**Twelve-channel manual pipette, 20 to 200 µL**

**Who and why**
- Laboratory staff fill 96-well plates a row at a time, several hundred strokes a day. They need twelve equal volumes from one press of the thumb.

**Volume**
- Any volume from 20 to 200 µL, set and read to 0.5 µL or finer.
- Error of each channel within ±3% at 20 µL and ±1% at 200 µL.
- After delivery, at least 30 µL of extra air clears the last drop.
- Service staff can correct the volume in steps of 1 µL or finer without dismantling.

**Hand**
- Worked with one hand, left or right, without squeezing to hold it up.
- The row of tips can be set at any angle to the hand, and stays there.
- Thumb travel at most 22 mm, clearing included.
- Thumb force at most 10 N to deliver, 35 N to clear and 35 N to shed all tips. The user doesn't touch the tips.
- Mass at most 250 g.

**Fits**
- Twelve standard 200 µL tips at 9 mm pitch. Their cone is 4.75 mm across at its end and widens by 0.07 mm per mm. Tips seat 7 mm up; their collars are 6.4 to 7.4 mm outside.
- Seating a row takes up to 60 N, with up to 12 N on one tip.
- Over a plate, nothing overhangs its 127.76 mm length.

**Abuse**
- 50 N on any thumb control.
- A set volume can be secured against an accidental twist of 0.25 N m.

**Environment**
- Wiped with 70% ethanol. Sterilised whole in steam at 121 °C for 20 minutes.

**Business**
- 5,000 a year.
- Making cost at most €140, tooling included.

The designer's answer:

**What the thumb, the plate and the steam ask**

The hard requirement is equality: 3% of 20 µL is 0.6 µL in every channel. The main loads are 50 N on any thumb control, 0.25 N m on the setting, and 12 N up one cone. The program's load cases are 60 N, 0.3 N m and 15 N, for some margin. Every material must stand 121 °C steam.

**Twelve equal strokes**

1. **Bore 4 mm.** Its area is 12.57 mm², so 200 µL needs about 16 mm of stroke. A 3.5 mm bore needs 20.8 mm, plus 3.1 mm for 30 µL of clearing air: 23.9 mm, over the 22 mm limit. A 5 mm bore shortens the stroke, but each 0.01 mm of play then costs 0.20 µL instead of 0.13 µL.

2. **One pushbar on one central shaft.** The 4 mm shaft runs in two brass bearings whose outer faces are 42.7 mm apart. With 0.01 mm of play, an end piston 49.5 mm out can shift 0.01 / 42.7 × 49.5 = 0.012 mm, or 0.15 µL each way. Two shafts at the bar's ends would hold it squarer. But a 0.1% difference in shrinkage between the moulded bar and housing puts them 0.11 mm out over some 110 mm, eleven times the play, and they would bind.

3. **Moulded pistons and cylinders.** There are 60,000 of each a year, so the cost aim speaks against turned and ground steel. Mass agrees: the twelve PVDF cylinders have about 9.2 cm³, and stainless ones of that shape would add some 57 g to the 198 g total and break the limit. PEI pistons carry greased EPDM lip seals, so the piston itself needs no sealing surface.

4. **Cylinders sprung upward.** An O-ring, squeezed from 1 to 0.8 mm, presses each cylinder's flange against a housing rib. Tip loading pushes the same way. The housing's screws sit inside its 120.4 mm width; 6.4 mm bosses outside each end would make 133.2 mm.

**Setting, reading and holding a volume**

5. **Move the upper stop and keep the lower one fixed.** Delivery then always ends at the same place. The button turns a hexagonal rod, which turns a hollow screw with 0.8 mm lead. The screw's lower end stops the plunger. One turn gives 10.05 µL, and eighteen turns cover the range. The rod slides through the screw, so pressing doesn't disturb the setting.

6. **A geared counter.** A scale along the screw would show 0.5 µL as 0.04 mm, which nobody can read. Instead, a units ring keyed to the screw has fifty ticks of 0.2 µL. Two pinions carry to tens and hundreds. As the ticks are on the keyed ring itself, no gear backlash comes between screw and ticks.

7. **A toothed lock.** A greased O-ring drags on the units ring and keeps the dial still in normal handling, but an estimated 20 to 30 N mm turns it, far below a 250 N mm twist. So a lever closes two PEEK jaws into teeth on the screw, with one position per tick. Its two cam flats lie 0.65 mm inside the lever's round bore, which is further than the jaws can move, so they press the jaws home. They rest 10° past centre.

**Clearing, correcting and shedding**

8. **A preloaded sleeve marks the end of delivery.** The plunger lands on it after the set stroke. Pressing on moves it 3.5 mm, which sweeps 44 µL of air. Its spring starts at 1.85 N/mm × 6.0 mm = 11 N, a step that the thumb can feel.

9. **The sleeve sits on a threaded nut.** Turning the nut moves the lower stop by 6.3 µL a turn. Its twelve slots give 0.5 µL steps, reached with a small screwdriver through a plugged port.

10. **Tips leave in pairs.** The ejector button pushes a rod, a collar, two yokes and a stripper plate. Steps in the plate meet the middle pair first and the outer pair last, which spreads the peak. The collar is a ring, so it meets the yokes at any angle of the row.

**Carrying and turning it**

11. **Hook and friction swivel.** A hook on the front shell rests on the index finger. The manifold turns on a 14.46 mm brass journal in the frame. A detent would allow only fixed angles, so a squeezed rubber ring holds it instead. The coupling nut seats on the frame, which sets the squeeze at 20%.

**Making 5,000 a year**

- **Outer pieces, moulded:** PP shells, buttons and collar; PMP window. Draft follows each pull, and windows in the snap tabs take the frame's barbs.
- **Structure, moulded:** PPSU frame, neck and lever; PP-GF30 housings, stripper, pushbar and coupling nut. The frame's fits are reamed and tapped afterwards. The pushbar is moulded over its shaft.
- **Small mechanism, moulded:** PVDF rings and yokes, PEEK pinions and collet, PEI pistons, sleeve and spring seat.
- **Cylinders:** one polished pin forms the bore and an unsplit sleeve the cone; the ring groove is turned, so no seam crosses a seal.
- **Rubber, pressed:** calibration plug, and lip seals parted clear of the sealing edge.
- **Turned brass:** the screw's nut, calibration nut, plunger stop, neck ring and bearing.
- **Stainless 303:** the screw is turned, broached and hobbed; rods and axle come from drawn stock, and the shaft is ground in three sizes.
- **Spring steel:** coiled springs; piston clips from a progressive die.
- **Bought:** O-rings, three retaining clips, eight screws, a dowel pin and a PTFE washer.

**Putting it together**

1. Slide the counter rings and pinions into the frame; press in the axle.
2. Put the screw in its nut, key it to the counter at 020, and press the nut home. This times the stops to the scale.
3. Fit collet, ejector rod and clip, rear shell, lever with its ring, and stop pin.
4. Snap on the front shell with its window.
5. Insert the plunger, then the sleeve and calibration nut. Fit plug, plunger button, ejector spring and ejector button.
6. Stake the clips to the pushbar, and choose a neck and neck ring from its shaft's size group. Add neck, return spring with its seat and clip, collar, coupling nut, slip washer, friction ring and neck ring.
7. Fit pistons, seals and cylinders; close the housing round them with the yokes, and snap on the stripper.
8. Couple the manifold to the handle, test for leaks and calibrate by weighing.

**Check against the brief**

- **Range and reading:** met; 20.1 to 201.1 µL swept, 0.2 µL ticks. The dial runs on by 5 µL at each end, which covers what the air cushion's stretch takes.
- **Error:** to be tested. At 20 µL the shaft's play is the main risk: if uneven seal drag tips the bar from one side to the other, an end channel loses 0.3 µL, half the allowance at 20 µL. The loosest plain H7/g6 fit, with 0.024 mm of play, would make that 0.7 µL, more than the whole allowance. So necks, with their bearings pressed in, and neck rings are sorted by bore into three groups of 0.004 mm. Each group has its own shaft size, ground to within 0.004 mm. With 0.002 mm as the least play, the most is 0.002 + 0.004 + 0.004 = 0.01 mm. This adds grinding and sorting to the cost, and isn't in the program yet, which still calls for H7/g6. At 200 µL the bore governs: 0.02 mm on its 4 mm is 1%, the whole allowance, so the cylinders need a closer moulding tolerance, still to be set.
- **Clearing air:** met, 44 µL.
- **Correction:** met, 0.5 µL a slot. It shifts all volumes equally, so it can't correct a proportional error.
- **One hand, any angle:** the shape provides both; the swivel's hold is to be tested. The journal's play lets the manifold tilt about 0.2°.
- **Thumb travel:** met, 19.5 mm at 200 µL, and 19.9 mm with the dial at its upper end stop.
- **Delivery force:** to be tested. The return spring gives 0.121 N/mm × 50.2 mm = 6.1 N at the lower stop; with seal drag I expect under 8 N. The seals depend on their grease and could stall the return if dry.
- **Clearing force:** to be tested. The springs give 6.5 + 17.6 = 24 N; I allow 28.5 N with drag and tolerance.
- **Shedding force:** to be tested, estimated at 26 N.
- **Several hundred strokes a day:** not shown. Seal wear, regreasing intervals and spring fatigue have to be worked out and proved by cycling.
- **Mass:** met, 198 g.
- **Tip fit:** 9 mm pitch and cone sizes met. A 12 N push gives about 1 MPa on a cylinder's flange; seating a full row is to be tested.
- **Plate length:** met, 120.4 mm.
- **50 N abuse:** to be tested, first at the plunger button's plastic socket, which has only 1.6 mm² of shoulder over the rod's end. If the socket's grip carried nothing, that would be 31 MPa, about the yield of PP. So the 2.2 mm core over the rod must be narrowed: 1.4 mm would leave 3.9 mm² and 13 MPa. The lock lever has no load case yet and needs one.
- **0.25 N m twist:** to be tested at the jaws and the button's socket.
- **Ethanol and steam:** to be tested. The pipette goes in whole, but unlocked and with the coupling nut loosened. The sprung lock and the squeezed swivel require both steps, so the user's instructions must name them.
- **Cost:** not costed; parts, tools and assembly must be priced against the €140 before release. Moulded pistons and cylinders serve it, as do shared tools for the two number rings, two pinions, two yokes and three clips.

design.py (build123d, millimetres) builds the pieces and their assembly, and ends with product, the parts list, where each made piece names the folder of its shop programs. Its other words: bodies: what moves as one, the first standing still; joins: how the copies of a body hold; joints: a tree, each at 0 in the pose drawn; stops: copies that meet at the end of a range; couples: gears, screws, belts and cables; followers: pushed along until they touch; springs: their two ends; order: each copy with the way it comes from, and how far; show: about six seconds of the product at work; stands: false if it is held, hung or bolted down; pushed: stays until it is moved on; bends: pressed aside as the other moves; yearly: how many are made in a year; spec: the ratings, loads, sizes and flows of such a product. Part 1 of 3:

FILE: design.py
"""Twelve-channel air-displacement pipette, 20 to 200 microlitres, set to 20."""
from functools import cache
from math import acos, cos, degrees, pi, radians, sin, tan

from build123d import *


WALL, DRAFT, PLAY = 1.5, 0.6, 0.1  # moulded wall, draft in degrees, clearance a side
TIGHT, KNURL_TIGHT, PIN_TIGHT = 0.06, 0.08, 0.015  # press fits: in plastic, of a knurl, of a pin
LEAN = tan(radians(DRAFT))
ON_FLOOR = (Align.CENTER, Align.CENTER, Align.MIN)

# Metering: one turn of the screw sweeps 10 microlitres in each bore
CHANNELS, PITCH = 12, 9  # pitch 9 of 96-well plates and tip racks
BORE, LEAD, TURNS = 4, 0.8, 18
RISE, LEAST_STROKE, BLOWOUT, EJECT = TURNS * LEAD, 2 * LEAD, 3.5, 10
FIRST_STOP, OVERRUN = RISE + LEAST_STROKE, 0.5  # the screw's stops lie half a turn beyond 20 and 200
CHANNEL_X = [(k - (CHANNELS - 1) / 2) * PITCH for k in range(CHANNELS)]

# Grip; the handle's heights count from its lower edge
GRIP_Z, GRIP_H, CEILING = 119.5, 101, 99.2
GRIP_HALF, FLANK_X, FLANK_ANGLE, HORN_REACH = 12, -15, 3, 26
SEAM_X, SEAM_GAP = -2.5, 0.15
LAP_L, LAP_T, LAP_H = 1, 0.7, (24, 68)  # tongues behind the seam
SEAM = [(SEAM_X, 79), (-1.7, 86), (0.7, 91), (4.6, 94.5), (9.5, 97.5), (14, 99.3)]
BACK = [(0, -21.5), (25, -22.2), (50, -22.9), (75, -23.3), (GRIP_H, -23.2)]  # height, x of the back
NOTCH = [(-12.5, 89.3), (-15.5, 88.6), (-19, 87.1), (-25, 85.5)]  # the back is cut down under the ejector button
# Front of the grip and hook: widest line, finger side, half width, depth behind the widest line
FRONT = [*(((-3.2, h), (11.5 + min(h, 60) / 120, h), GRIP_HALF, 3) for h in range(-2, 80, 9)),
         ((-2.6, 85.5), (12.2, 85), 12, 3), ((0, 91.3), (12.6, 90), 11.9, 3), ((4.2, 95.2), (13.5, 93.2), 11.6, 3.2),
         ((9.2, 97.9), (15.3, 95.4), 10.7, 3.6), ((15, 99), (17.8, 96.6), 9.2, 3.8), ((21.3, 99.1), (21.5, 97.1), 8.2, 3.6),
         ((27.3, 97.8), (26.6, 96.2), 7.4, 3.5), ((31.6, 94.6), (30.4, 93.6), 6.6, 3.2), ((34, 91.2), (33, 90.6), 5.4, 2),
         ((35.1, 89.2), (34.7, 88.9), 3, 0.5)]
HOOK_CORE = (25, 12, 98.6, 100.1)  # reach, width and heights of the hook's hollow
GROOVE_H, GROOVE_PITCH, GROOVE_R, GROOVE_DEPTH = 9.2, 14.65, 1.6, 0.5
GROOVE_ENDS = [-7, -7, -16.5, -16.5, -7, -7]
LABEL_X, LABEL_H, LABEL_L, LABEL_W, LABEL_DEPTH = -11.5, 45.5, 36, 6.5, 0.3  # recess for the maker's label
SCOOP = [(12.6, 39), (11.1, 42.5), (10.8, 46), (10.8, 56), (11.1, 68), (12.4, 78)]  # hollow round the window
WINDOW_H, WINDOW_L, WINDOW_W, WINDOW_T, WINDOW_SEAT, WINDOW_FACE, PANE_W = 54.8, 30, 10, 1, 9.7, 10.7, 7
FLOOR_H = 1.4  # rib between the frame's flanges
TAB_Y, TAB_T, TAB_W, TAB_L, CATCH_L = 8.8, 1, 6, 5, 3.8  # snap tabs
BARB, BARB_L, BARB_W = 0.4, 1.6, 2.4
REAR_TABS, FRONT_TABS = (10, 79), (20, 72)

# Frame
TUBE_R, FLANGE_R, CAGE_R, FRAME_TOP, STEM_SEAT = 8.6, 9.6, 9.8, 98.2, (7.3, 7.6)
SPIGOT_D, SPIGOT_PITCH, SPIGOT_L, JOURNAL_D, JOURNAL_PLAY = 18, 1, 8.5, 14.5, 0.04
LEAD_IN = (0.3, 0.8)  # it takes the calibration ring in, and clears the corner over the neck ring's flange
BAY_H, BAY_TOP, BAY_R, BULKHEAD, TAIL_W = 43.3, 66.3, 8.4, 2.1, 8.4
DECK_H = BAY_TOP + BULKHEAD

# Volume screw, plunger and blowout
THREAD_D, THREAD_L, RELIEF_D, RELIEF_L = 7, 22.9, 5.9, 2
TICKS, SPLINE_TEETH, SPLINE_MODULE, SPLINE_ANGLE, SPLINE_SHIFT = 50, 25, 0.3, 25, 0.5  # the lock's jaws have a groove for each tick of the counter
SHANK_D, SHANK_L = SPLINE_MODULE * (SPLINE_TEETH + 2 + 2 * SPLINE_SHIFT), 30.5
KEY_W, KEY_R, KEY_L, KEYWAY_W = 1.35, 3.6, 4, 1.5
SCREW_BORE, SCREW_BORE_L, SCREW_MOUTH, SCREW_MOUTH_L, SCREW_HEX = 4.3, 33, 3.2, 10.5, 2.55
DRAG_D, DRAG_CORD, DRAG_SEAT_D, DRAG_SEAT_L = 9, 1, 10.7, 1.4  # greased O-ring in the units ring, which keeps the setting while unlocked
NUT_D, NUT_L, NUT_FLANGE_D, NUT_FLANGE_T, NUT_NOSE_L = 10, 12, 12, 1, 4.7  # the seat bears the screw's thrust at the top stop; the units ring turns on the nose
NUT_MOUTH_D, NUT_MOUTH_L = 7.5, 10.2  # the plunger stop rises into the mouth, and never reaches the thread
ROD_AF, ROD_PIN_D, ROD_PIN_L = 2.5, 2, 3.5
ROD_GROOVE_D, ROD_GROOVE_W, ROD_GROOVES = 2.2, 0.5, (2, 4)  # the button's plastic sets into them
STOP_D, STOP_T, STOP_HUB_D, STOP_HUB_L = 6, 1.2, 3.8, 5
SCREW_H = BAY_H + NUT_NOSE_L + OVERRUN * LEAD
STOP_H = SCREW_H - THREAD_L
DOWEL_D, DOWEL_L, DOWEL_Y, DOWEL_HOLE = 2.5, 18, 2.9, 2.55  # stops the screw at the top, holds the lock lever in and ends its swing
DOWEL_H = SCREW_H + SHANK_L + RISE + OVERRUN * LEAD + DOWEL_D / 2
CAL_H, CAL_D, CAL_PITCH, CAL_L, CAL_FLOOR, KEY_SLOT = 5.9, 14, 0.5, 10.3, 4.6, (1.5, 1.2)
CAL_THREAD, CAL_TAPPED = (4.2, 8.5), (10.7, 15.2)  # on the nut, and in the frame
CAL_RING_D, CAL_RING_CORD, CAL_GROOVE_D, CAL_GROOVE = 12.5, 1, 12.9, (2, 3.5)  # O-ring that brakes the nut in the frame's reamed bore
CROWN_D, CROWN_BORE, CROWN_SLOTS, CROWN_SLOT_L = 13, 10.8, 12, 1.6  # a small screwdriver levers the nut round, 0.5 microlitres a slot
PORT_H, PORT_D, PORT_SLOT, PORT_FACE = CAL_H + CAL_L - CROWN_SLOT_L / 2, 4, (6, 2.6), 11.5  # its way in, through front shell and frame
SLEEVE_BORE, SLEEVE_TAIL_D, SLEEVE_TAIL_L, SLEEVE_D, SLEEVE_FLANGE_D = 4.3, 7, 1.9, 8.4, 11.4
SLEEVE_L = STOP_H - STOP_T - LEAST_STROKE - CAL_H
SLEEVE_CLIP, SHAFT_CLIP, EJECT_CLIP = (6, 12, 0.7), (3.2, 7, 0.6), (2.3, 6, 0.6)  # DIN 6799: groove, outside, thickness
CLIP_GROOVE_W = 0.7

# Counter
MODULE, RING_TEETH, PINION_TEETH, BACKLASH, WHEEL_PLAY = 0.75, 20, 8, 0.3, 0.06
AXLE_X, AXLE_D, AXLE_L = -MODULE * (RING_TEETH + PINION_TEETH) / 2, 1.5, DECK_H - BAY_H + BULKHEAD
RING_H, RING_PITCH, DRUM_R, RIM_R, RING_ROOT, HUB_R = BAY_H, 7.5, 8.1, 7.95, 6.55, 5.25
GEAR_TOP, DRUM_TOP, RIM_TOP, CARRY_TOP = 1.2, 5.3, 6.4, RING_PITCH  # the drums take digits 3 high
TICK_L, TICK_DEPTH = 1.1, 0.2
PINION_H, PINION_TIP, PINION_ROOT, PINION_HUB_D, PINION_GAP = 3.7, 3.75, 2.05, 3.4, 0.3
RING_LIFT = 0.5  # room under the pinions' teeth: the rising screw lifts the rings through their end play
RING_TURNS = (25.2, -270, 18)  # units, tens and hundreds read 0, 2 and 0

# Lock
LEVER_H, LEVER_R, LEVER_T, LEVER_SWING = GRIP_H + 0.2, 11.7, 4.5, 50
LOBE_R, LOBE_AT, LOBE_ANGLE = 4, 8.8, 65
THUMB_REACH, THUMB_W, THUMB_L, THUMB_H, THUMB_SLOPE = 18, 6.5, 5.5, 5.6, 17
STEM_R, STEM_ROOT, GUIDE_D, GUIDE_BORE = 7.1, 7.6, 5.6, 3.2  # the stem's foot springs oval over the shut jaws, clear of the frame
LEVER_RING_D, LEVER_RING_CORD, LEVER_SEAT_D, LEVER_SEAT_L = 15, 1, 16.85, 1.1  # greased O-ring in the rear shell, which keeps the lever where it is put
LEVER_RIBS, LEVER_RIB_T = 4, 1  # under the lever's head, they keep that ring in its seat
CAM_R, CAM_AF, CAM_PAST = 6, 10.7, 10  # two flats in the stem's bore shut the collet, and click so many degrees past centre
COLLET_T, COLLET_H, COLLET_AF, FINGER_Y, FINGER_T, FINGER_W, FINGER_H = 1.4, 9.9, 12, 5.4, 0.8, 6.4, 8.4
JAW_H, JAW_W, JAW_BACK_R, JAW_BITE = 7.6, 3.6, 2.5, 0.26
JAW_PRELOAD = 0.1  # the open jaws press on the stem's bore
JAW_TILT, JAW_PIVOT_H = 6.3, 3.5  # as its finger bends, a jaw swings about this height into the shank's teeth
STEM_L = LEVER_H - DECK_H - FINGER_H - PLAY

# Plunger button
BUTTON_Z, BUTTON_SOCKET, BUTTON_NOTCHES = 232, 11, 12
BUTTON = [(2.5, 0), (2.9, 0.5), (3.75, 13.3), (7.8, 13.5), (9.5, 15.2)]
BUTTON_SHOULDER, BUTTON_H = (8.6, 16.9), 17.5
ROD_L = BUTTON_Z + BUTTON_SOCKET - GRIP_Z - STOP_H - STOP_HUB_L

# Ejector
EJECT_X, EJECT_ROD_D, POST_D = -16.5, 3, 5.6
CAP = [*((h, -25.8 + (h - 84) / 60, 13.9 - (h - 84) / 50) for h in (84, 86.5, 89, 91.5, 94)),  # height, x of the back, half width
       (96.5, -25.2, 13.6), (98.5, -23.9, 13.3), (99.9, -21.6, 12.8), (100.6, -19, 12.1), (100.9, -16.3, 11.3)]
CAP_ROOM = [*((h, -24.5 + (h - 84) / 30, 12.65 - (h - 84) / 30) for h, _, _ in CAP[:5]),
            (96.3, -23.6, 12.2), (98, -22.2, 12.1), (99.1, -19.8, 11.9), (99.5, -17.3, 11.5)]
CAP_EDGE = [(-27, 85.1), (-24, 85.2), (-19, 87.1), (-13, 89.4), (-7, 92.1), (-5.3, 94)]
CAP_RIBS, CAP_RIB_R, CAP_RIB_END, CAP_BOSS_H, CAP_SOCKET = (86.6, 88.7, 90.8, 92.9, 95), 0.75, -19, 90.5, 8
COLLAR_Z = 102.4
COLLAR_H = GRIP_Z - COLLAR_Z
COLLAR = [(0, 11.1, -11.4), (3.5, 11.75, -13.1), (8.5, 12.5, -16.8), (13.5, 12.7, -20), (COLLAR_H, 12.8, -21.4)]  # height, radius, x of the back
COLLAR_EDGE = [(-8.5, COLLAR_H), (-7.3, 13.3), (-4.4, 11), (1.5, 9.2), (13, 7.6)]
COLLAR_WALL, POST_H, POST_SOCKET = 1.4, 24, 10.5
EJECT_ROD_Z = COLLAR_Z + POST_H - POST_SOCKET
EJECT_ROD_L = GRIP_Z + CAP_BOSS_H + CAP_SOCKET - EJECT_ROD_Z
EJECT_CLIP_H = BAY_H - BULKHEAD - EJECT_CLIP[2]  # under the frame's lower tail

# Coupling and neck
COUPLING_Z, COUPLING_L, COUPLING_R, COUPLING_FOOT_R, COUPLING_LIP, FLUTES = GRIP_Z - 0.2, 13.3, 11.2, 10.1, 1.4, 8  # lip
NECK_Z, NECK_D, NECK_W, NECK_BORE, NECK_FOOT, CHEEK_X, CHEEK_HALF = 76.3, 12, 19, 8.4, 3.2, 7.6, 4.4
SWIVEL_CORD, SWIVEL_GAP, SLIP_WASHER = 2, 1.6, (12.2, 16.5, 0.5)  # the washer keeps the friction ring's drag off the coupling nut
SLIP_Z = COUPLING_Z - COUPLING_L + COUPLING_LIP
NECK_RING_D, NECK_RING_T, NECK_RING_L, NECK_RING_RIM_D = 16.6, 1.5, 14, 12.8
NECK_PITCH, NECK_THREAD_L, NECK_PILOT_D, NECK_WEB = 0.75, 5.2, 11.2, (6.5, 9.5)  # the ring's web is the shaft's upper bearing
NECK_RING_Z = GRIP_Z - SPIGOT_L - NECK_RING_T
NECK_THREAD = (NECK_RING_Z - NECK_Z - NECK_PITCH / 2, NECK_RING_Z - NECK_Z + NECK_THREAD_L - NECK_PITCH)
EAR_W, EAR_H, EAR_T = 36, 8, 2.4
EAR_SLOT, EAR_NIP = (4.9, 4.55), 0.3  # the ears are tight on their bosses along the stroke, and stand proud of them to be clamped
SHAFT_D, SHAFT_PLAY, SHAFT_END_D, SHAFT_TIP_D = 4, 0.01, 3.5, 2  # sliding fit H7/g6
BEARING_D, BEARING_L, BEARING_FLANGE_D = 6, 4, 8.2
SPRING_SEAT_Z, SPRING_SEAT_D, SPRING_SEAT_T, SPRING_HUB_D, SPRING_HUB_L = 99.2, 8, 1, 6.5, 2.5

# Housing; its heights count from its lower edge
HOUSING_Z, HOUSING_HALF, HOUSING_T, HOUSING_END_H, HOUSING_H, HOUSING_END_R = 23.3, 60.2, 9, 56.2, 61.6, 5
BULGE = [(HOUSING_T - 0.3, 32), (10.4, 34.3), (11.5, 48), (12, 62), (12, 66.2)]
RIB_H, FLOOR_RAMP = 12.2, (1.2, 0.3)  # rib and floor trap the cylinders' flanges; the ramp leads the seat rings in
EAR_SCREWS, TOP_SCREWS, END_SCREWS, MID_SCREWS = ([(-x, h), (x, h)] for x, h in ((13.6, 55.6), (48, 53.5), (56, 7.2), (2 * PITCH, 7.2)))
RIM_SCREWS = TOP_SCREWS + END_SCREWS
SCREWS = EAR_SCREWS + RIM_SCREWS + MID_SCREWS  # from behind
SCREW_D, SCREW_L, SCREW_HEAD, SCREW_Y, PILOT_D, BOSS_D, WELL_BOSS_D = 2.2, 13, 4.2, 6.2, 1.8, 4.6, 6.4

# Cylinder; its end has the sizes of the standard tip cone 200
CONE_D, CONE_TAPER, CONE_L, BARREL_D, BARREL_Z, CYLINDER_L, CYLINDER_FLANGE_D = 4.75, 0.07, 10, 6, 14.3, 42, 8.2
ORING_Z, ORING_D, ORING_CORD, ORING_GROOVE = 3.9, 3.2, 1, 1.3
BORE_Z, PASSAGE = 15, (1.3, 2)
SEAT_CORD, SEAT_GAP = 1, 0.8  # O-ring used as a spring: it presses each cylinder up against the rib

# Pushbar, clips and pistons, with heights from the bar's underside
BAR_Z, BAR_HALF, BAR_FRONT, BAR_BACK, BAR_H, BAR_BOSS_D, BAR_BOSS_H, BAR_SOCKET = 48, 54, -3.8, 4.8, 9.5, 7.2, 12, 6.5
POCKET_W, POCKET_TOP, WEB_TOP = 6.6, 4.2, 5.6
STAKE_H, STAKE_D, STAKE_HEAD, CLIP_X = 7.3, 1.5, (2.6, 0.6), (-4 * PITCH, 0, 4 * PITCH)
LEAF_T, LEAF_R, LEAF_ANGLE, LEAF_BEND_H, LEAF_L, LEAF_ROOT, LEAF_TIP, SPINE_H, SPINE_L = 0.15, 0.9, 80, 4.3, 4.2, 4, 2.2, 5, 35
LEAF_PRELOAD = 7  # degrees by which a piston's head lifts its finger
HEAD_D, HEAD_T, DIMPLE, PISTON_D, PISTON_COLLAR_D = 5.6, 1.5, (4.6, 2.7, 0.45), 2.6, 3.8
# The seal is a closed cap, so that no air passes along the piston's mould seams; its hub is squeezed into a shorter notch
SEAL_H, SEAL_L, SEAL_D, SEAL_BORE, SEAL_HUB_L = -27, 4.7, 3.8, 1.4, 1.3
SEAL_SEAT_D, SEAL_SEAT_L, NOSE_D, NOSE_L = 1.6, 1.1, 2.1, 1
SKIRT_T, SKIRT_L, SEAL_LIP_D = 0.8, 1.5, 4.15  # only a narrow edge touches the bore; 60 Shore A, ISO 3302 class M1
SHAFT_Z = BAR_Z + BAR_BOSS_H - BAR_SOCKET
SHAFT_L, SHAFT_GROOVE = GRIP_Z + STOP_H - STOP_T - SHAFT_Z, SPRING_SEAT_Z + SPRING_SEAT_T + SHAFT_CLIP[2] - SHAFT_Z

# Stripper and yokes; heights count from the stripper's underside
STRIPPER_Z, STRIPPER_H, STRIPPER_FOOT, STRIPPER_HOLE, TRAY_WALL = 12.5, 10.3, (112.6, 17.2), 5.9, 1.4  # holes under the 6.4 collar of a tip 200, and wall
STEPS, STEP_HALF = (2, 1.8, 1.2, 1, 0.2), 4.8  # each pair of tips is met in turn
LEG_X, LEG_W, CROSS_T, CROSS_H, CATCH_H = 4 * PITCH, 4.2, 1.4, 7.5, 4.1  # forks on cross ribs
YOKE_Y, YOKE_T, YOKE_BEAM = 5.4, 1.5, (35.5, 39.5, 49.5)
TONGUE_W, TONGUE_CROWN, TONGUE_H, LIP_R, LIP_T, SLOT_W = 14.5, 8.4, 62, 11, 2.2, 4.7
YOKE_H = COLLAR_Z - STRIPPER_Z
LUG_H, YOKE_SPRING_Y = 28.5, 5.1

# Springs: wire, outside, active coils, free length and fitted length
SPRINGS = {"Return spring": (0.55, 8, 16, 67.5, SPRING_SEAT_Z - NECK_Z - BEARING_L),
           "Blowout spring": (0.9, 10.5, 3.5, 16.7, SLEEVE_L - WALL - CAL_FLOOR),
           "Ejector spring": (0.5, 5, 16, 29, CAP_BOSS_H - DECK_H),
           "Yoke spring": (0.35, 4.4, 11, 20, STRIPPER_Z + LUG_H - HOUSING_Z - WALL)}


def revolved(*points):
    """A solid about Z from its half section (radius, height)."""
    with BuildPart() as part:
        with BuildSketch(Plane.XZ):
            Polygon(*points, align=None)
        revolve(axis=Axis.Z)
    return part.part


def block(x, y, z):
    """A box between the given pairs of coordinates."""
    return Solid.make_box(*(abs(b - a) for a, b in (x, y, z)), Plane((min(x), min(y), min(z))))


def arch(centre, reach, half, full=0.0, lean=0.0):
    """Half an oval from +Y to -Y that reaches out from centre; full 0 is an ellipse, 1 nearly square."""
    near, wide = 0.63 + 0.37 * full, 0.52 + 0.58 * full
    side = [(0, half), (near, half - lean * near * Vector(reach).length), (1.6 - near / 2, wide * half)]
    return Edge.make_bezier(*(Vector(centre) + Vector(reach) * k + Vector(0, y, 0) for k, y in side + [(k, -y) for k, y in side[::-1]]))


def back_body(rows, horn=HORN_REACH):
    """The grip's back, flat flanks and a rounded front, through rows of height, x of the back and half width."""
    slope, wires = tan(radians(FLANK_ANGLE)), []
    for h, back, half in rows:
        rear = arch((FLANK_X, 0, h), (back - FLANK_X, 0, 0), half - slope * (SEAM_X - FLANK_X), lean=slope)
        front = arch((SEAM_X, 0, h), (horn, 0, 0), half)
        wires.append(Wire([rear, Edge.make_line(rear @ 1, front @ 1), front, Edge.make_line(front @ 0, rear @ 0)]))
    return Solid.make_loft(wires)


@cache
def front_body(inset=0.0):
    """The grip's front flowing into the hook; with inset, the room in it up to the hook's root."""
    wires = []
    for (x, h), finger, half, behind in FRONT[:-5] if inset else FRONT:
        centre = Vector(x, 0, h - (inset if h < 0 else 0))
        reach = Vector(finger[0] - x, 0, finger[1] - h)
        wires.append(Wire([arch(centre, reach - reach.normalized() * inset, half - inset, 0.4),
                           arch(centre, reach.normalized() * (inset - behind), half - inset, 0.9)]))
    return Solid.make_loft(wires)


def behind_seam(shift=0.0):
    """All that lies on the rear shell's side of the seam."""
    with BuildPart() as part:
        with BuildSketch(Plane.XZ.shift_origin((shift, 0, -shift))):
            with BuildLine():
                Spline(*SEAM, tangents=((0, 1), (1, 0.35)))
                Polyline(SEAM[-1], (SEAM[-1][0], 130), (-60, 130), (-60, -30), (SEAM_X, -30), SEAM[0])
            make_face()
        extrude(amount=40, both=True)
    return part.part


def tabs(heights, way):
    """Snap tabs that cross the seam, each with a window for a barb of the frame."""
    catch = way * (CATCH_L + PLAY / 2)
    with BuildPart() as part:
        with BuildSketch(Plane.XZ.offset(TAB_Y), Plane.XZ.offset(-TAB_Y - TAB_T)), Locations(*((SEAM_X, h) for h in heights)):
            with Locations((way * (TAB_L - 1) / 2, 0)):
                Rectangle(TAB_L + 1, TAB_W)
            with Locations((catch - way * (BARB_L + 0.4) / 2, 0)):
                Rectangle(BARB_L + 0.4, BARB_W + 0.4, mode=Mode.SUBTRACT)
        extrude(amount=TAB_T)
    return part.part


def tab_pads(heights, way):
    """The pads inside a shell that its tabs spring from."""
    with BuildPart() as part:
        with BuildSketch(Plane.YZ.offset(SEAM_X + way)), Locations(*((side * (TAB_Y + 2), h) for h in heights for side in (-1, 1))):
            Rectangle(4.1, TAB_W + 0.4)
        extrude(amount=-way * 26, taper=-DRAFT)
    return part.part


def laps(gap=0.0):
    """The rear shell's tongues; with gap, their rebates in the front shell."""
    inner, (low, high) = GRIP_HALF - WALL, LAP_H
    return [block((SEAM_X - 2 * SEAM_GAP, SEAM_X + LAP_L + 2 * gap), (side * (inner - 4 * gap), side * (inner + LAP_T + gap)), (low - 4 * gap, high + 4 * gap))
            for side in (-1, 1)]


def panes(grow=0.0):
    """An opening over each drum; the bars between them hide the gears."""
    with BuildSketch() as sketch:
        for k, low in enumerate((0, GEAR_TOP, GEAR_TOP)):
            with Locations((0, RING_H + k * RING_PITCH + (low + DRUM_TOP) / 2 - WINDOW_H)):
                RectangleRounded(PANE_W + grow, DRUM_TOP - low + grow, 0.8 + grow / 2)
    return sketch.sketch


def label_seat(turn):
    """The floor of the label's recess in one flank."""
    angle = radians(FLANK_ANGLE)
    y = GRIP_HALF - (SEAM_X - LABEL_X) * tan(angle) - LABEL_DEPTH
    return Plane((LABEL_X, -turn * y, LABEL_H), x_dir=(0, 0, 1), z_dir=(-sin(angle), -turn * cos(angle), 0))


@cache
def rear_room(wall=WALL):
    """The inside of the rear shell, open toward the seam, under a chamfered ceiling."""
    half, grow = GRIP_HALF - wall, WALL - wall
    with BuildPart() as part:
        add(back_body([(h - (h == 0), x + wall, half) for h, x in BACK]))
        with BuildSketch(Plane.XY.offset(-1)):
            Polygon((SEAM_X, -half), (20, -half - 22.5 * LEAN), (20, half + 22.5 * LEAN), (SEAM_X, half), align=None)
        extrude(amount=GRIP_H + 1)
        with BuildSketch(Plane.YZ.offset(25)):
            Polygon((-13, -5), (13, -5), (13, CEILING - 8), (8.5 + grow, CEILING + 0.3 + grow), (-8.5 - grow, CEILING + 0.3 + grow), (-13, CEILING - 8), align=None)
        extrude(amount=-55, taper=DRAFT, mode=Mode.INTERSECT)
    return part.part


def floor_rib(way):
    """The rib of one shell that lies between the frame's flanges."""
    with BuildPart() as part:
        with BuildSketch(Plane.XZ):
            Polygon((SEAM_X + way * 2, FLOOR_H + 0.1), (SEAM_X - way * 25, FLOOR_H - 0.2), (SEAM_X - way * 25, FLOOR_H + WALL + 0.2),
                    (SEAM_X + way * 2, FLOOR_H + WALL - 0.1), align=None)
        extrude(amount=GRIP_HALF + 1, both=True)
        with BuildSketch():
            Circle(TUBE_R + PLAY)
            with Locations((-5 if way < 0 else EJECT_X / 2, 0)):
                Rectangle(10, 2 * (TUBE_R + PLAY)) if way < 0 else SlotCenterToCenter(-EJECT_X, POST_D + 0.6)
        extrude(amount=5, mode=Mode.SUBTRACT)
    return part.part


def back_notch():
    with BuildPart() as part:
        with BuildSketch(Plane.XZ):
            Polygon(*NOTCH, (NOTCH[-1][0], GRIP_H + 1), (NOTCH[0][0] + 0.15, GRIP_H + 1), align=None)
        extrude(amount=GRIP_HALF + 1, both=True)
    return part.part


def groove(h, end):
    """A round flute across the back that ends in both flanks at x = end."""
    lift = GROOVE_R - GROOVE_DEPTH
    contour = section(back_body([(at, x - lift, GRIP_HALF + lift) for at, x in BACK]), Plane.XY.offset(h)).wire()
    back = Wire((contour & block((-40, end), (-20, 20), (0, GRIP_H))).edges())
    path = Edge.make_spline([back @ (k / 16) for k in range(17)])
    with BuildPart() as part:
        with BuildSketch(Plane(path @ 0, x_dir=(0, 0, 1), z_dir=path % 0)):
            Circle(GROOVE_R)
        sweep(path=path)
        fillet(part.edges().filter_by(lambda edge: edge.is_closed), GROOVE_R - 0.3)
    return part.part


@cache
def make_rear_shell():
    with BuildPart() as part:
        add(back_body([(h, x, GRIP_HALF) for h, x in BACK]))
        add(behind_seam(-SEAM_GAP), mode=Mode.INTERSECT)
        add(rear_room() - floor_rib(1) - tab_pads(REAR_TABS, 1), mode=Mode.SUBTRACT)
        add([groove(GROOVE_H + k * GROOVE_PITCH, end) for k, end in enumerate(GROOVE_ENDS)], mode=Mode.SUBTRACT)
        with BuildSketch(label_seat(1), label_seat(-1)):
            SlotOverall(LABEL_L - 2 * LABEL_DEPTH, LABEL_W - 2 * LABEL_DEPTH)
        extrude(amount=1, taper=-45, mode=Mode.SUBTRACT)
        add(back_notch(), mode=Mode.SUBTRACT)
        with Locations((0, 0, GRIP_H)):
            Cylinder(STEM_ROOT + 2 * PLAY, 6, mode=Mode.SUBTRACT)
            Cylinder(LEVER_SEAT_D / 2, 2 * LEVER_SEAT_L, mode=Mode.SUBTRACT)
        add([tabs(REAR_TABS, 1), *laps()])
    return part.part


@cache
def make_front_shell():
    with BuildPart() as room:
        add(front_body(WALL))
        add([floor_rib(-1), tab_pads(FRONT_TABS, -1)], mode=Mode.SUBTRACT)
        with Locations((DOWEL_L / 2 + 2 * PLAY + 4, DOWEL_Y, DOWEL_H)):  # a rib keeps the stop pin in its hole
            Box(8, WALL, DOWEL_D, mode=Mode.SUBTRACT)
        with BuildSketch(Plane.YZ.offset(WINDOW_SEAT)), Locations((0, WINDOW_H)):
            SlotOverall(WINDOW_L + 6, WINDOW_W + 2, rotation=90)
        extrude(amount=2, mode=Mode.SUBTRACT)
        with BuildSketch(Plane.YZ.offset(WINDOW_SEAT)), Locations((0, WINDOW_H)):
            SlotOverall(WINDOW_L + 2 * PLAY, WINDOW_W + 2 * PLAY, rotation=90)
        extrude(amount=-3)
        with BuildSketch(Plane.YZ.offset(WINDOW_SEAT)):
            add(Pos(0, WINDOW_H) * panes())
            with Locations((0, PORT_H)):
                Circle(PORT_D / 2)
        extrude(amount=4)
        reach, width, low, high = HOOK_CORE
        with BuildSketch(Plane.YZ.offset(10)), Locations((0, (low + high) / 2)):
            Rectangle(width, high - low + 0.2)
        extrude(amount=reach - 10, taper=DRAFT)
    with BuildPart() as part:
        add(front_body())
        split(bisect_by=Plane.XY)
        add(behind_seam(SEAM_GAP), mode=Mode.SUBTRACT)
        add(room.part, mode=Mode.SUBTRACT)
        with BuildSketch(Plane.XZ) as scoop:
            with BuildLine():
                Spline(*SCOOP)
                Polyline(SCOOP[-1], (15, SCOOP[-1][1]), (15, SCOOP[0][1]), SCOOP[0])
            make_face()
        for side in (-1, 1):
            extrude(scoop.sketch, amount=GRIP_HALF, dir=(-2 * LEAN, side, 0), mode=Mode.SUBTRACT)
        add(laps(PLAY / 2), mode=Mode.SUBTRACT)
        add(tabs(FRONT_TABS, -1))
    return part.part


def make_window():
    with BuildPart() as part:
        extrude(panes(TIGHT), amount=WINDOW_FACE - WINDOW_SEAT)
        with BuildSketch():
            SlotOverall(WINDOW_L, WINDOW_W, rotation=90)
        extrude(amount=-WINDOW_T)
        with Locations((0, RING_H - WINDOW_H, -WINDOW_T)):  # index line for the ticks
            Box(0.3, 3 * TICK_L, 0.3, rotation=(0, 45, 0), mode=Mode.SUBTRACT)
    return part.part


def make_calibration_plug():
    """It lies flush in the front shell, with its bead behind the wall and its end on the frame."""
    r, length = PORT_D / 2 + PLAY, PORT_FACE - TUBE_R
    return revolved((0, 0), (r, 0), (r, -WALL), (r + 0.3, -WALL - 0.1), (r + 0.3, -WALL - 0.4), (r - 0.2, -length),
                    (r - 1.1, -length), (r - 1.2, -1.2), (0, -1.2))


def between_bulkheads():
    """The space between the counter's floor and ceiling, which open out to front and back."""
    rise = 20 * LEAN
    with BuildPart() as part:
        with BuildSketch(Plane.XZ):
            side = [(-DRUM_R - 20, rise), (-DRUM_R, 0), (20 - DRUM_R, rise)]
            Polygon(*((x, BAY_H - h) for x, h in side), *((x, BAY_TOP + h) for x, h in side[::-1]), align=None)
        extrude(amount=12, both=True)
    return part.part


def counter_bay():
    """The room for the rings: open to the window in front and to the pinions behind."""
    with BuildPart() as part:
        with BuildSketch(Plane.XY.offset(BAY_H - 1)):
            Circle(BAY_R)
            side = [(0, BAY_R), (3, BAY_R + 3 * LEAN), (3, 11), (11, 11)]
            Polygon(*side, *((x, -y) for x, y in side[::-1]), align=None)
            Rectangle(-2 * AXLE_X, TAIL_W)
        extrude(amount=BAY_TOP - BAY_H + 2)
        add(between_bulkheads(), mode=Mode.INTERSECT)
    return part.part


@cache
def make_frame(drilled=True):
    foot, low, core_r, (start, end) = COUPLING_Z - GRIP_Z, BAY_H - BULKHEAD, (CAL_D - CAL_PITCH) / 2, CAL_TAPPED
    seat_r, stem_r, groove = JOURNAL_D / 2, STEM_SEAT[0], (FLOOR_H - PLAY, FLOOR_H + WALL + PLAY)
    with BuildPart() as tails:  # they carry the pinion axle and guide the ejector rod
        with BuildSketch(Plane.XY.offset(low)):
            Polygon((-8, -TAIL_W / 2), (-8, TAIL_W / 2), (EJECT_X, POST_D / 2 + 0.3), (EJECT_X, -POST_D / 2 - 0.3), align=None)
            with Locations((EJECT_X, 0)):
                Circle(POST_D / 2 + 0.3)
                Circle(EJECT_ROD_D / 2 + 0.15, mode=Mode.SUBTRACT)
        extrude(amount=DECK_H - low)
        add(between_bulkheads(), mode=Mode.SUBTRACT)
    with BuildPart() as part:
        add(revolved((seat_r, LEAD_IN[1] - SPIGOT_L), (seat_r + LEAD_IN[0], -SPIGOT_L),
                     (SPIGOT_D / 2, -SPIGOT_L), (SPIGOT_D / 2, foot), (FLANGE_R, foot), (FLANGE_R, groove[0]),
                     (TUBE_R, groove[0]), (TUBE_R, groove[1]), (FLANGE_R, groove[1]), (FLANGE_R, groove[1] + WALL), (TUBE_R, groove[1] + WALL),
                     (TUBE_R, low - 0.3), (CAGE_R, low), (CAGE_R, DECK_H), (TUBE_R, DECK_H + 0.3), (TUBE_R, FRAME_TOP),
                     (STEM_SEAT[1], FRAME_TOP), (stem_r, DECK_H), (NUT_D / 2, DECK_H), (NUT_D / 2, BAY_H - NUT_L), (NUT_FLANGE_D / 2 + PLAY, BAY_H - NUT_L),
                     (core_r - 0.18, end + 3.1), (core_r, end + 3), (core_r, end), (CAL_D / 2, end), (CAL_D / 2, start), (seat_r, start)))
        for side in (-1, 1):  # flats that key the collet
            add(block((side * (COLLET_AF / 2 + PLAY), side * (stem_r + 0.1)), (-4, 4), (DECK_H, DECK_H + COLLET_T)))
        add(counter_bay(), mode=Mode.SUBTRACT)
        with BuildSketch(Plane.YZ), Locations((0, PORT_H)):
            Rectangle(*PORT_SLOT)
        extrude(amount=TUBE_R, mode=Mode.SUBTRACT)
        add(block((TUBE_R - PLAY / 2, 12), (-12, 12), (low - 0.3, DECK_H + 0.3)), mode=Mode.SUBTRACT)
        add(tails.part)
        with Locations((AXLE_X, 0, low)):
            Cylinder(PINION_HUB_D / 2, DECK_H - low, align=ON_FLOOR)
        with Locations((AXLE_X, 0, RING_H + PINION_H)):
            Cylinder(PINION_HUB_D, 2 * (RING_PITCH + PLAY), align=ON_FLOOR, mode=Mode.SUBTRACT)
        with Locations((AXLE_X, 0, low)):
            Cylinder((AXLE_D - PIN_TIGHT) / 2, DECK_H - low, align=ON_FLOOR, mode=Mode.SUBTRACT)
        # Barbs for the shells' tabs
        for heights, way in ((REAR_TABS, 1), (FRONT_TABS, -1)):
            catch = SEAM_X + way * CATCH_L
            for h, side in ((h, side) for h in heights for side in (-1, 1)):
                with BuildSketch(Plane.XY.offset(h)):
                    Polygon((catch, side * 5), (catch, side * (TAB_Y + BARB)), (catch - way * 0.4, side * (TAB_Y + BARB)),
                            (catch - way * BARB_L, side * (TUBE_R + PLAY)), (-1, side * (TUBE_R - PLAY)), (-1, side * 8), align=None)
                    Circle(TUBE_R - 0.5, mode=Mode.SUBTRACT)
                extrude(amount=BARB_W / 2, both=True)
        with BuildSketch(Plane.YZ.offset(SEAM_X - CATCH_L)), Locations(*((0, h) for h in FRONT_TABS)):
            Rectangle(2 * (TUBE_R - 2 * PLAY), BARB_W)
        add(extrude(amount=CATCH_L - SEAM_X, taper=-DRAFT, mode=Mode.PRIVATE) - Solid.make_cylinder(TUBE_R - 0.5, FRAME_TOP))
        for way, end in ((1, -DOWEL_L / 2 - 2.2), (-1, DOWEL_L / 2)):  # bosses for the stop pin, whose hole ends blind behind
            with BuildSketch(Plane((end, DOWEL_Y, DOWEL_H), z_dir=(way, 0, 0))):
                Circle(DOWEL_D)
            add(extrude(amount=6, taper=-1, mode=Mode.PRIVATE) - Solid.make_cylinder(TUBE_R - 0.5, FRAME_TOP))
        if drilled:
            add(Location((-DOWEL_L / 2 - PLAY, DOWEL_Y, DOWEL_H), (0, 90, 0))
                * revolved((0, -0.3 * DOWEL_HOLE), (DOWEL_HOLE / 2, 0), (DOWEL_HOLE / 2, DOWEL_L + 1), (0, DOWEL_L + 1)), mode=Mode.SUBTRACT)
    return part.part


def spline_section(count):
    """The teeth of the volume screw's shank, so many times round."""
    backlash = -4 * SPLINE_SHIFT * SPLINE_MODULE * tan(radians(SPLINE_ANGLE))
    return teeth(SPLINE_TEETH, SHANK_D / 2 - 2.25 * SPLINE_MODULE, SHANK_D / 2, [k * 360 / count for k in range(count)], SPLINE_MODULE, SPLINE_ANGLE, backlash)


def make_volume_screw():
    r, shank, tip = THREAD_D / 2, SHANK_D / 2, SCREW_BORE_L - THREAD_L
    with BuildPart() as part:
        add(revolved((SCREW_BORE / 2, -THREAD_L), (r - 0.6, -THREAD_L), (r, 0.6 - THREAD_L), (r, -RELIEF_L), (RELIEF_D / 2, -RELIEF_L), (RELIEF_D / 2, 0),
                     (shank, 0), (shank, SHANK_L - 0.5), (shank - 0.5, SHANK_L), (SCREW_MOUTH / 2, SHANK_L), (SCREW_MOUTH / 2, SHANK_L - SCREW_MOUTH_L),
                     (0, SHANK_L - SCREW_MOUTH_L - 0.3 * SCREW_MOUTH), (0, tip + 0.3 * SCREW_BORE), (SCREW_BORE / 2, tip)))
        with BuildSketch():
            RegularPolygon(SCREW_HEX / 2, 6, major_radius=False)
        extrude(amount=SHANK_L, mode=Mode.SUBTRACT)
        with BuildSketch():
            Circle(SHANK_D)
            add(spline_section(SPLINE_TEETH), mode=Mode.SUBTRACT)
            with Locations((r + 1, 0)):
                Rectangle(2, KEYWAY_W)
        extrude(amount=SHANK_L, mode=Mode.SUBTRACT)
    return part.part


def make_fixed_nut():
    r, nose, top, mouth = (NUT_D + KNURL_TIGHT) / 2, DRAG_D / 2, NUT_L + NUT_NOSE_L, NUT_MOUTH_L - NUT_FLANGE_T
    return revolved((NUT_MOUTH_D / 2, -NUT_FLANGE_T), (NUT_FLANGE_D / 2, -NUT_FLANGE_T), (NUT_FLANGE_D / 2, 0), (r, 0), (r, NUT_L - 0.4), (r - 0.15, NUT_L),
                    (nose, NUT_L), (nose, top - 0.6), (nose - 0.3, top), (THREAD_D / 2, top), (THREAD_D / 2, mouth), (NUT_MOUTH_D / 2, mouth))


def make_plunger_rod():
    with BuildPart() as part:
        with BuildSketch():
            RegularPolygon(ROD_AF / 2, 6, major_radius=False)
        extrude(amount=ROD_L)
        with BuildSketch(*(Plane.XY.offset(ROD_L - depth) for depth in ROD_GROOVES)):
            Circle(ROD_AF)
            Circle(ROD_GROOVE_D / 2, mode=Mode.SUBTRACT)
        extrude(amount=ROD_GROOVE_W, mode=Mode.SUBTRACT)
        r = (ROD_PIN_D + PIN_TIGHT) / 2
        add(revolved((0, 0), (r, 0), (r, 0.2 - ROD_PIN_L), (r - 0.2, -ROD_PIN_L), (0, -ROD_PIN_L)))
    return part.part


def make_plunger_stop():
    r, floor = STOP_HUB_D / 2, STOP_HUB_L - ROD_PIN_L - 1
    return revolved((0, -STOP_T), (STOP_D / 2, -STOP_T), (STOP_D / 2, 0), (r, 0), (r, STOP_HUB_L - 0.4), (r - 0.4, STOP_HUB_L),
                    (ROD_PIN_D / 2, STOP_HUB_L), (ROD_PIN_D / 2, floor), (0, floor - 0.3 * ROD_PIN_D))


def make_plunger_button():
    with BuildPart() as part:
        with BuildSketch(Plane.XZ):
            with BuildLine():
                Polyline((0, BUTTON_H), (0, 0), *BUTTON[:-1])
                TangentArc(BUTTON[-2], BUTTON[-1], tangent=(1, 0.1))
                TangentArc(BUTTON[-1], BUTTON_SHOULDER, tangent=(-0.05, 1))
                TangentArc((0, BUTTON_H), BUTTON_SHOULDER, tangent=(1, 0))
            make_face()
        revolve(axis=Axis.Z)
        with BuildSketch(Plane.XY.offset(BUTTON[-1][1])), PolarLocations(BUTTON[-1][0] + 0.9, BUTTON_NOTCHES, 15):
            Circle(1.4)
        extrude(amount=3, mode=Mode.SUBTRACT)
        with BuildSketch():
            RegularPolygon((ROD_AF - 1.5 * TIGHT) / 2, 6, major_radius=False)
        extrude(amount=BUTTON_SOCKET, mode=Mode.SUBTRACT)
        with Locations((0, 0, BUTTON_SOCKET)):  # cored, so that the crown doesn't sink
            Cone(1.1, 1, BUTTON[-1][1] - BUTTON_SOCKET, align=ON_FLOOR, mode=Mode.SUBTRACT)
    return part.part


def with_key_slots(solid, z, inner, count=2, depth=KEY_SLOT[1]):
    """Slots in the face at z, from radius inner outward, by which a piece is turned."""
    with BuildPart() as part:
        add(solid)
        with BuildSketch(Plane.XY.offset(z)), PolarLocations(inner + 3, count):
            SlotOverall(6, KEY_SLOT[0])
        extrude(amount=depth, both=True, mode=Mode.SUBTRACT)
    return part.part


def make_calibration_nut():
    r, bore, root, crown, (low, high), end = CAL_D / 2, SLEEVE_TAIL_D / 2 + PLAY, CAL_GROOVE_D / 2, CROWN_D / 2, CAL_GROOVE, CAL_THREAD[1]
    turned = revolved((bore, 0), (r - 0.3, 0), (r, 0.3), (r, low), (root, low), (root, high), (r, high), (r, end - 0.5), (crown, end), (crown, CAL_L),
                      (CROWN_BORE / 2, CAL_L), (CROWN_BORE / 2, CAL_FLOOR), (bore, CAL_FLOOR))
    crowned = with_key_slots(turned, CAL_L, CROWN_BORE / 2 - 1, CROWN_SLOTS, CROWN_SLOT_L)
    return with_key_slots(crowned, 0, CROWN_BORE / 2)


def make_blowout_sleeve():
    r, tail, seat, (groove_d, _, clip_t) = SLEEVE_BORE / 2, SLEEVE_TAIL_D / 2, SLEEVE_L - WALL, SLEEVE_CLIP
    return revolved((r, -SLEEVE_TAIL_L), (tail, -SLEEVE_TAIL_L), (tail, -clip_t), (groove_d / 2, -clip_t), (groove_d / 2, 0.15), (tail, 0.15),
                    (tail, CAL_FLOOR + BLOWOUT), (SLEEVE_D / 2, CAL_FLOOR + BLOWOUT), (SLEEVE_D / 2, seat), (SLEEVE_FLANGE_D / 2, seat),
                    (SLEEVE_FLANGE_D / 2, SLEEVE_L), (r + 0.2, SLEEVE_L))


def make_e_clip(groove_d, outside, thickness):
    with BuildPart() as part:
        with BuildSketch():
            Circle(outside / 2)
            Circle(groove_d / 2, mode=Mode.SUBTRACT)
            with Locations((outside / 2, 0)):
                Rectangle(outside, 0.82 * groove_d, mode=Mode.SUBTRACT)
        extrude(amount=thickness)
    return part.part


def teeth(count, root, tip, angles, module=MODULE, pressure=20, backlash=BACKLASH):
    """A root circle with involute teeth at the given angles."""
    pitch = module * count / 2
    base = pitch * cos(radians(pressure))
    foot = min(root, base) - 0.1

    def flank(r, side):
        involute = lambda at: tan(acos(min(base / at, 1))) - acos(min(base / at, 1))
        angle = (pi * module - backlash) / 4 / pitch + involute(pitch) - involute(r)
        return r * cos(angle), side * r * sin(angle)

    with BuildSketch() as tooth:
        with BuildLine():
            for side in (-1, 1):
                ThreePointArc(*(flank(r, side) for r in (base, (base + tip) / 2, tip)))
            Line(flank(tip, -1), flank(tip, 1))
            Polyline(flank(base, -1), flank(foot, -1), flank(foot, 1), flank(base, 1))
        make_face()
    with BuildSketch() as gear:
        Circle(root)
        for angle in angles:
            add(tooth.sketch, rotation=angle)
    return gear.sketch


def ring_body(drum_from):
    """A drum, over it the rim that locks the pinion, and the two teeth that carry."""
    step = 180 / RING_TEETH
    pair = teeth(RING_TEETH, RING_ROOT, RIM_R, (180 - step, 180 + step))
    with BuildPart() as part:
        with Locations((0, 0, drum_from)):
            Cylinder(DRUM_R, DRUM_TOP - drum_from, align=ON_FLOOR)
        with BuildSketch(Plane.XY.offset(DRUM_TOP)):
            Circle(RIM_R)
            Polygon((0, 0), *((-10, side * 10 * tan(radians(step))) for side in (-1, 1)), align=None, mode=Mode.SUBTRACT)
            add(pair)
        extrude(amount=RIM_TOP - DRUM_TOP)
        with BuildSketch(Plane.XY.offset(RIM_TOP)):
            add(pair)
        extrude(amount=CARRY_TOP - RIM_TOP)
    return part.part


def make_units_ring():
    height, journal, bore = 3 * RING_PITCH + 0.2, DRAG_D / 2 + PLAY, SHANK_D / 2 + PLAY
    with BuildPart() as part:
        add(ring_body(0))
        add(revolved((0, 0), (HUB_R + 0.05, 0), (HUB_R + 0.05, CARRY_TOP), (HUB_R - 0.07, height), (0, height)))
        add(revolved((0, 0), (DRAG_SEAT_D / 2, 0), (DRAG_SEAT_D / 2, DRAG_SEAT_L), (journal, DRAG_SEAT_L), (journal - 0.04, NUT_NOSE_L + 0.2),
                     (bore + 0.19, NUT_NOSE_L + 0.3), (bore, height), (0, height)), mode=Mode.SUBTRACT)
        with BuildSketch(Plane.XY.offset(height - KEY_L)), Locations(Rot(0, 0, -RING_TURNS[0]) * Pos(KEY_R + 0.5, 0)):
            Rectangle(1, KEY_W)
        extrude(amount=KEY_L)
        for count, length in ((TICKS, TICK_L), (10, 1.6 * TICK_L)):
            with BuildSketch(), PolarLocations(DRUM_R, count, -RING_TURNS[0]):
                RegularPolygon(TICK_DEPTH, 4)
            extrude(amount=length, mode=Mode.SUBTRACT)
    return part.part

def make_number_ring():
    gear = teeth(RING_TEETH, RING_ROOT, DRUM_R - 0.05, [(k + 0.5) * 360 / RING_TEETH for k in range(RING_TEETH)])
    with BuildPart() as part:
        add(ring_body(GEAR_TOP))
        extrude(gear, amount=GEAR_TOP)
        Cylinder(HUB_R + 0.05 + WHEEL_PLAY, RING_PITCH, align=ON_FLOOR, mode=Mode.SUBTRACT)
    return part.part


def make_carry_pinion():
    step, top = 360 / PINION_TEETH, RING_PITCH + GEAR_TOP - PINION_GAP - PINION_H
    with BuildPart() as part:
        Cylinder(PINION_HUB_D / 2, RING_PITCH, align=ON_FLOOR)
        for start, every in ((DRUM_TOP, 2), (RIM_TOP, 1)):  # every other tooth is long, and rests on the rim
            low = start + RING_LIFT - PINION_H
            gear = teeth(PINION_TEETH, PINION_ROOT, PINION_TIP, [step * k for k in range(1, PINION_TEETH + 1, every)])
            extrude(gear.moved(Pos(0, 0, low)), amount=top - low)
        Cylinder(AXLE_D / 2 + WHEEL_PLAY, RING_PITCH, align=ON_FLOOR, mode=Mode.SUBTRACT)
    return part.part


def make_pin(d, length):
    with BuildPart() as part:
        Cylinder(d / 2, length, align=ON_FLOOR)
        chamfer(part.edges().filter_by(GeomType.CIRCLE), d / 10)
    return part.part


def make_pinion_axle():
    return make_pin(AXLE_D, AXLE_L)


def make_collet():
    """Two flat fingers with toothed jaws, drawn free."""
    with BuildPart() as bite:
        with BuildSketch():
            add(spline_section(TICKS))
            Circle(SHANK_D / 2 - JAW_BITE)
        extrude(amount=2 * COLLET_H)
    with BuildPart() as part:
        with BuildSketch(Plane.XY.offset(JAW_H)), Locations((0, CAM_R + JAW_PRELOAD - JAW_BACK_R)):
            Circle(JAW_BACK_R)
            Rectangle(JAW_W, 2 * CAM_R, mode=Mode.INTERSECT)
        extrude(amount=COLLET_H - JAW_H)
        chamfer(part.edges().group_by(Axis.Z)[-1].sort_by(Axis.Y)[-1], 0.3)
        add(bite.part.rotate(Axis((0, CAM_R, JAW_PIVOT_H), (1, 0, 0)), -JAW_TILT), mode=Mode.SUBTRACT)
        for h, lean in ((COLLET_T, 0), (FINGER_H, (FINGER_H - COLLET_T) * LEAN)):
            with BuildSketch(Plane.XY.offset(h)), Locations((0, FINGER_Y + FINGER_T / 2 - lean)):
                Rectangle(FINGER_W - 2 * lean, FINGER_T)
        loft()
        mirror(about=Plane.XZ)
        with BuildSketch():
            Circle(STEM_SEAT[0] - PLAY)
            Rectangle(COLLET_AF, 20, mode=Mode.INTERSECT)
            Circle(SHANK_D / 2 + PLAY, mode=Mode.SUBTRACT)
            Rectangle(FINGER_W, 2 * FINGER_Y, mode=Mode.SUBTRACT)
        extrude(amount=COLLET_T)
    return part.part


def dowel_slot():
    """The lever's slot for the stop pin; its two ends meet the pin at the ends of the swing."""
    half = radians(LEVER_SWING / 2)
    apex = (DOWEL_Y - DOWEL_D / 2) / cos(half)
    with BuildPart() as part:
        with BuildSketch(Plane.XY.offset(DOWEL_H - LEVER_H)):
            Polygon((0, apex), (40, apex - 40 * tan(half)), (40, 40), (-40, 40), (-40, apex - 40 * tan(half)), align=None)
        extrude(amount=DOWEL_D / 2 + PLAY, both=True)
    return part.part


def make_lock_lever():
    under, slot = LEVER_T - WALL, [DOWEL_H - LEVER_H + side * (DOWEL_D / 2 + PLAY) for side in (1, -1)]
    guide = slot[0] + 0.3  # end of the tube that guides the plunger rod
    with BuildPart() as part:
        with BuildSketch() as ring:
            Circle(LEVER_R)
            with PolarLocations(LOBE_AT, 2, -LOBE_ANGLE, 4 * LOBE_ANGLE):
                Circle(LOBE_R)
            with Locations((THUMB_REACH / 2, 0)):
                RectangleRounded(THUMB_REACH, THUMB_W, 1.5)
            fillet(ring.vertices().filter_by(lambda v: abs(Vector(v).length - LEVER_R) < 0.01), 3)
        extrude(amount=LEVER_T)
        draft(part.faces().filter_by(lambda face: abs(face.normal_at().Z) < 0.1), Plane.XY, 2)
        fillet(part.edges().group_by(Axis.Z)[-1], 0.8)
        with BuildSketch(Plane.XY.offset(under)), Locations((THUMB_REACH - 0.3 - THUMB_L / 2, 0)):
            RectangleRounded(THUMB_L, THUMB_W - 0.6, 1.2)
        extrude(amount=THUMB_H - under)
        fillet(part.edges().group_by(Axis.Z)[-1], 0.5)
        with BuildSketch(Plane.XZ):  # the thumb tab rises clear of the hook
            Polygon((LEVER_R + 0.2, 0), (LEVER_R + 8.2, 0), (LEVER_R + 8.2, 8 * tan(radians(THUMB_SLOPE))), align=None)
        extrude(amount=LEVER_R, both=True, mode=Mode.SUBTRACT)
        add(revolved((STEM_ROOT, 0), (LEVER_R - WALL, 0), (LEVER_R - WALL - 0.1, under), (STEM_ROOT + 0.1, under)), mode=Mode.SUBTRACT)
        with BuildSketch(), PolarLocations((STEM_ROOT + LEVER_R - WALL) / 2, LEVER_RIBS):
            Rectangle(LEVER_R - STEM_ROOT, LEVER_RIB_T)
        extrude(amount=under, taper=-DRAFT)
        add(block((LEVER_R, THUMB_REACH - 2.5), (-THUMB_W / 4, THUMB_W / 4), (0, under)), mode=Mode.SUBTRACT)
        add(revolved((0, 0), (STEM_ROOT, 0), (STEM_ROOT - 0.17, slot[0]), (STEM_ROOT - 0.2, slot[1]), (STEM_R, -STEM_L), (0, -STEM_L)))
        with BuildSketch(Plane.XY.offset(-STEM_L)):
            Circle(CAM_R)
            Rectangle(3 * CAM_R, CAM_AF, rotation=CAM_PAST - LEVER_SWING / 2, mode=Mode.INTERSECT)
        extrude(amount=STEM_L + under, taper=DRAFT, mode=Mode.SUBTRACT)
        add(revolved((0, guide), (GUIDE_D / 2, guide), (GUIDE_D / 2 + 0.15, under), (0, under)))
        add(revolved((0, guide), (GUIDE_BORE / 2 + 0.15, guide), (GUIDE_BORE / 2, LEVER_T), (0, LEVER_T)), mode=Mode.SUBTRACT)
        add(dowel_slot(), mode=Mode.SUBTRACT)
    return part.part


def over_cap_edge(lift=0.0):
    """All that lies over the ejector button's lower edge and behind its front edge."""
    (front, low), back = CAP_EDGE[-1], CAP_EDGE[0]
    with BuildPart() as part:
        with BuildSketch(Plane.XZ.shift_origin((-lift, 0, lift))):
            with BuildLine():
                Spline(*CAP_EDGE[:-1])
                TangentArc(CAP_EDGE[-1], CAP_EDGE[-2], tangent=(-0.02, -1))
                Polyline((front, low), (front - 0.6, 120), (-60, 120), (-60, back[1]), back)
            make_face()
        extrude(amount=40, both=True)
    return part.part


@cache
def make_ejector_button():
    with BuildPart() as part:
        add(back_body(CAP))
        for h in CAP_RIBS:
            path = arch((FLANK_X, 0, h), (CAP[2][1] + 0.1 - FLANK_X, 0, 0), CAP[2][2] - 2).trim(0.14, 0.86)
            with BuildSketch(Plane(path @ 0, z_dir=path % 0)):
                Circle(CAP_RIB_R)
            sweep(path=path)
        add(back_body(CAP_ROOM, HORN_REACH - WALL), mode=Mode.SUBTRACT)
        add(over_cap_edge(), mode=Mode.INTERSECT)
        with BuildSketch(Plane.XY.offset(CAP_BOSS_H)):  # the wings pass outside the grip's head
            half = GRIP_HALF + 0.4
            Polygon((NOTCH[0][0] - 0.4, -half + 0.55), (SEAM_X, -half), (SEAM_X, half), (NOTCH[0][0] - 0.4, half - 0.55), align=None)
        extrude(amount=15, taper=DRAFT, mode=Mode.SUBTRACT)
        with Locations((EJECT_X, 0, CAP_BOSS_H)):
            Cone(POST_D / 2, POST_D / 2 + 0.2, CAP_ROOM[-1][0] + 0.3 - CAP_BOSS_H, align=ON_FLOOR)
            Cylinder((EJECT_ROD_D - TIGHT) / 2, CAP_SOCKET, align=ON_FLOOR, mode=Mode.SUBTRACT)
    return part.part


def make_ejector_rod():
    low, root = GRIP_Z + EJECT_CLIP_H - EJECT_ROD_Z, EJECT_CLIP[0] / 2
    with BuildPart() as part:
        add(make_pin(EJECT_ROD_D, EJECT_ROD_L))
        add(revolved((root, low), (EJECT_ROD_D, low), (EJECT_ROD_D, low + CLIP_GROOVE_W), (root, low + CLIP_GROOVE_W)), mode=Mode.SUBTRACT)
    return part.part


@cache
def collar_body(inset=0.0):
    """The collar's funnel; with inset, the room in it."""
    wires = []
    for k, (h, r, back) in enumerate(COLLAR):
        h += inset / 10 * ((k == len(COLLAR) - 1) - (k == 0))
        wires.append(Wire([arch((0, 0, h), (r - inset, 0, 0), r - inset), arch((0, 0, h), (back + inset * (1.2 if k else 1), 0, 0), r - inset)]))
    return Solid.make_loft(wires)
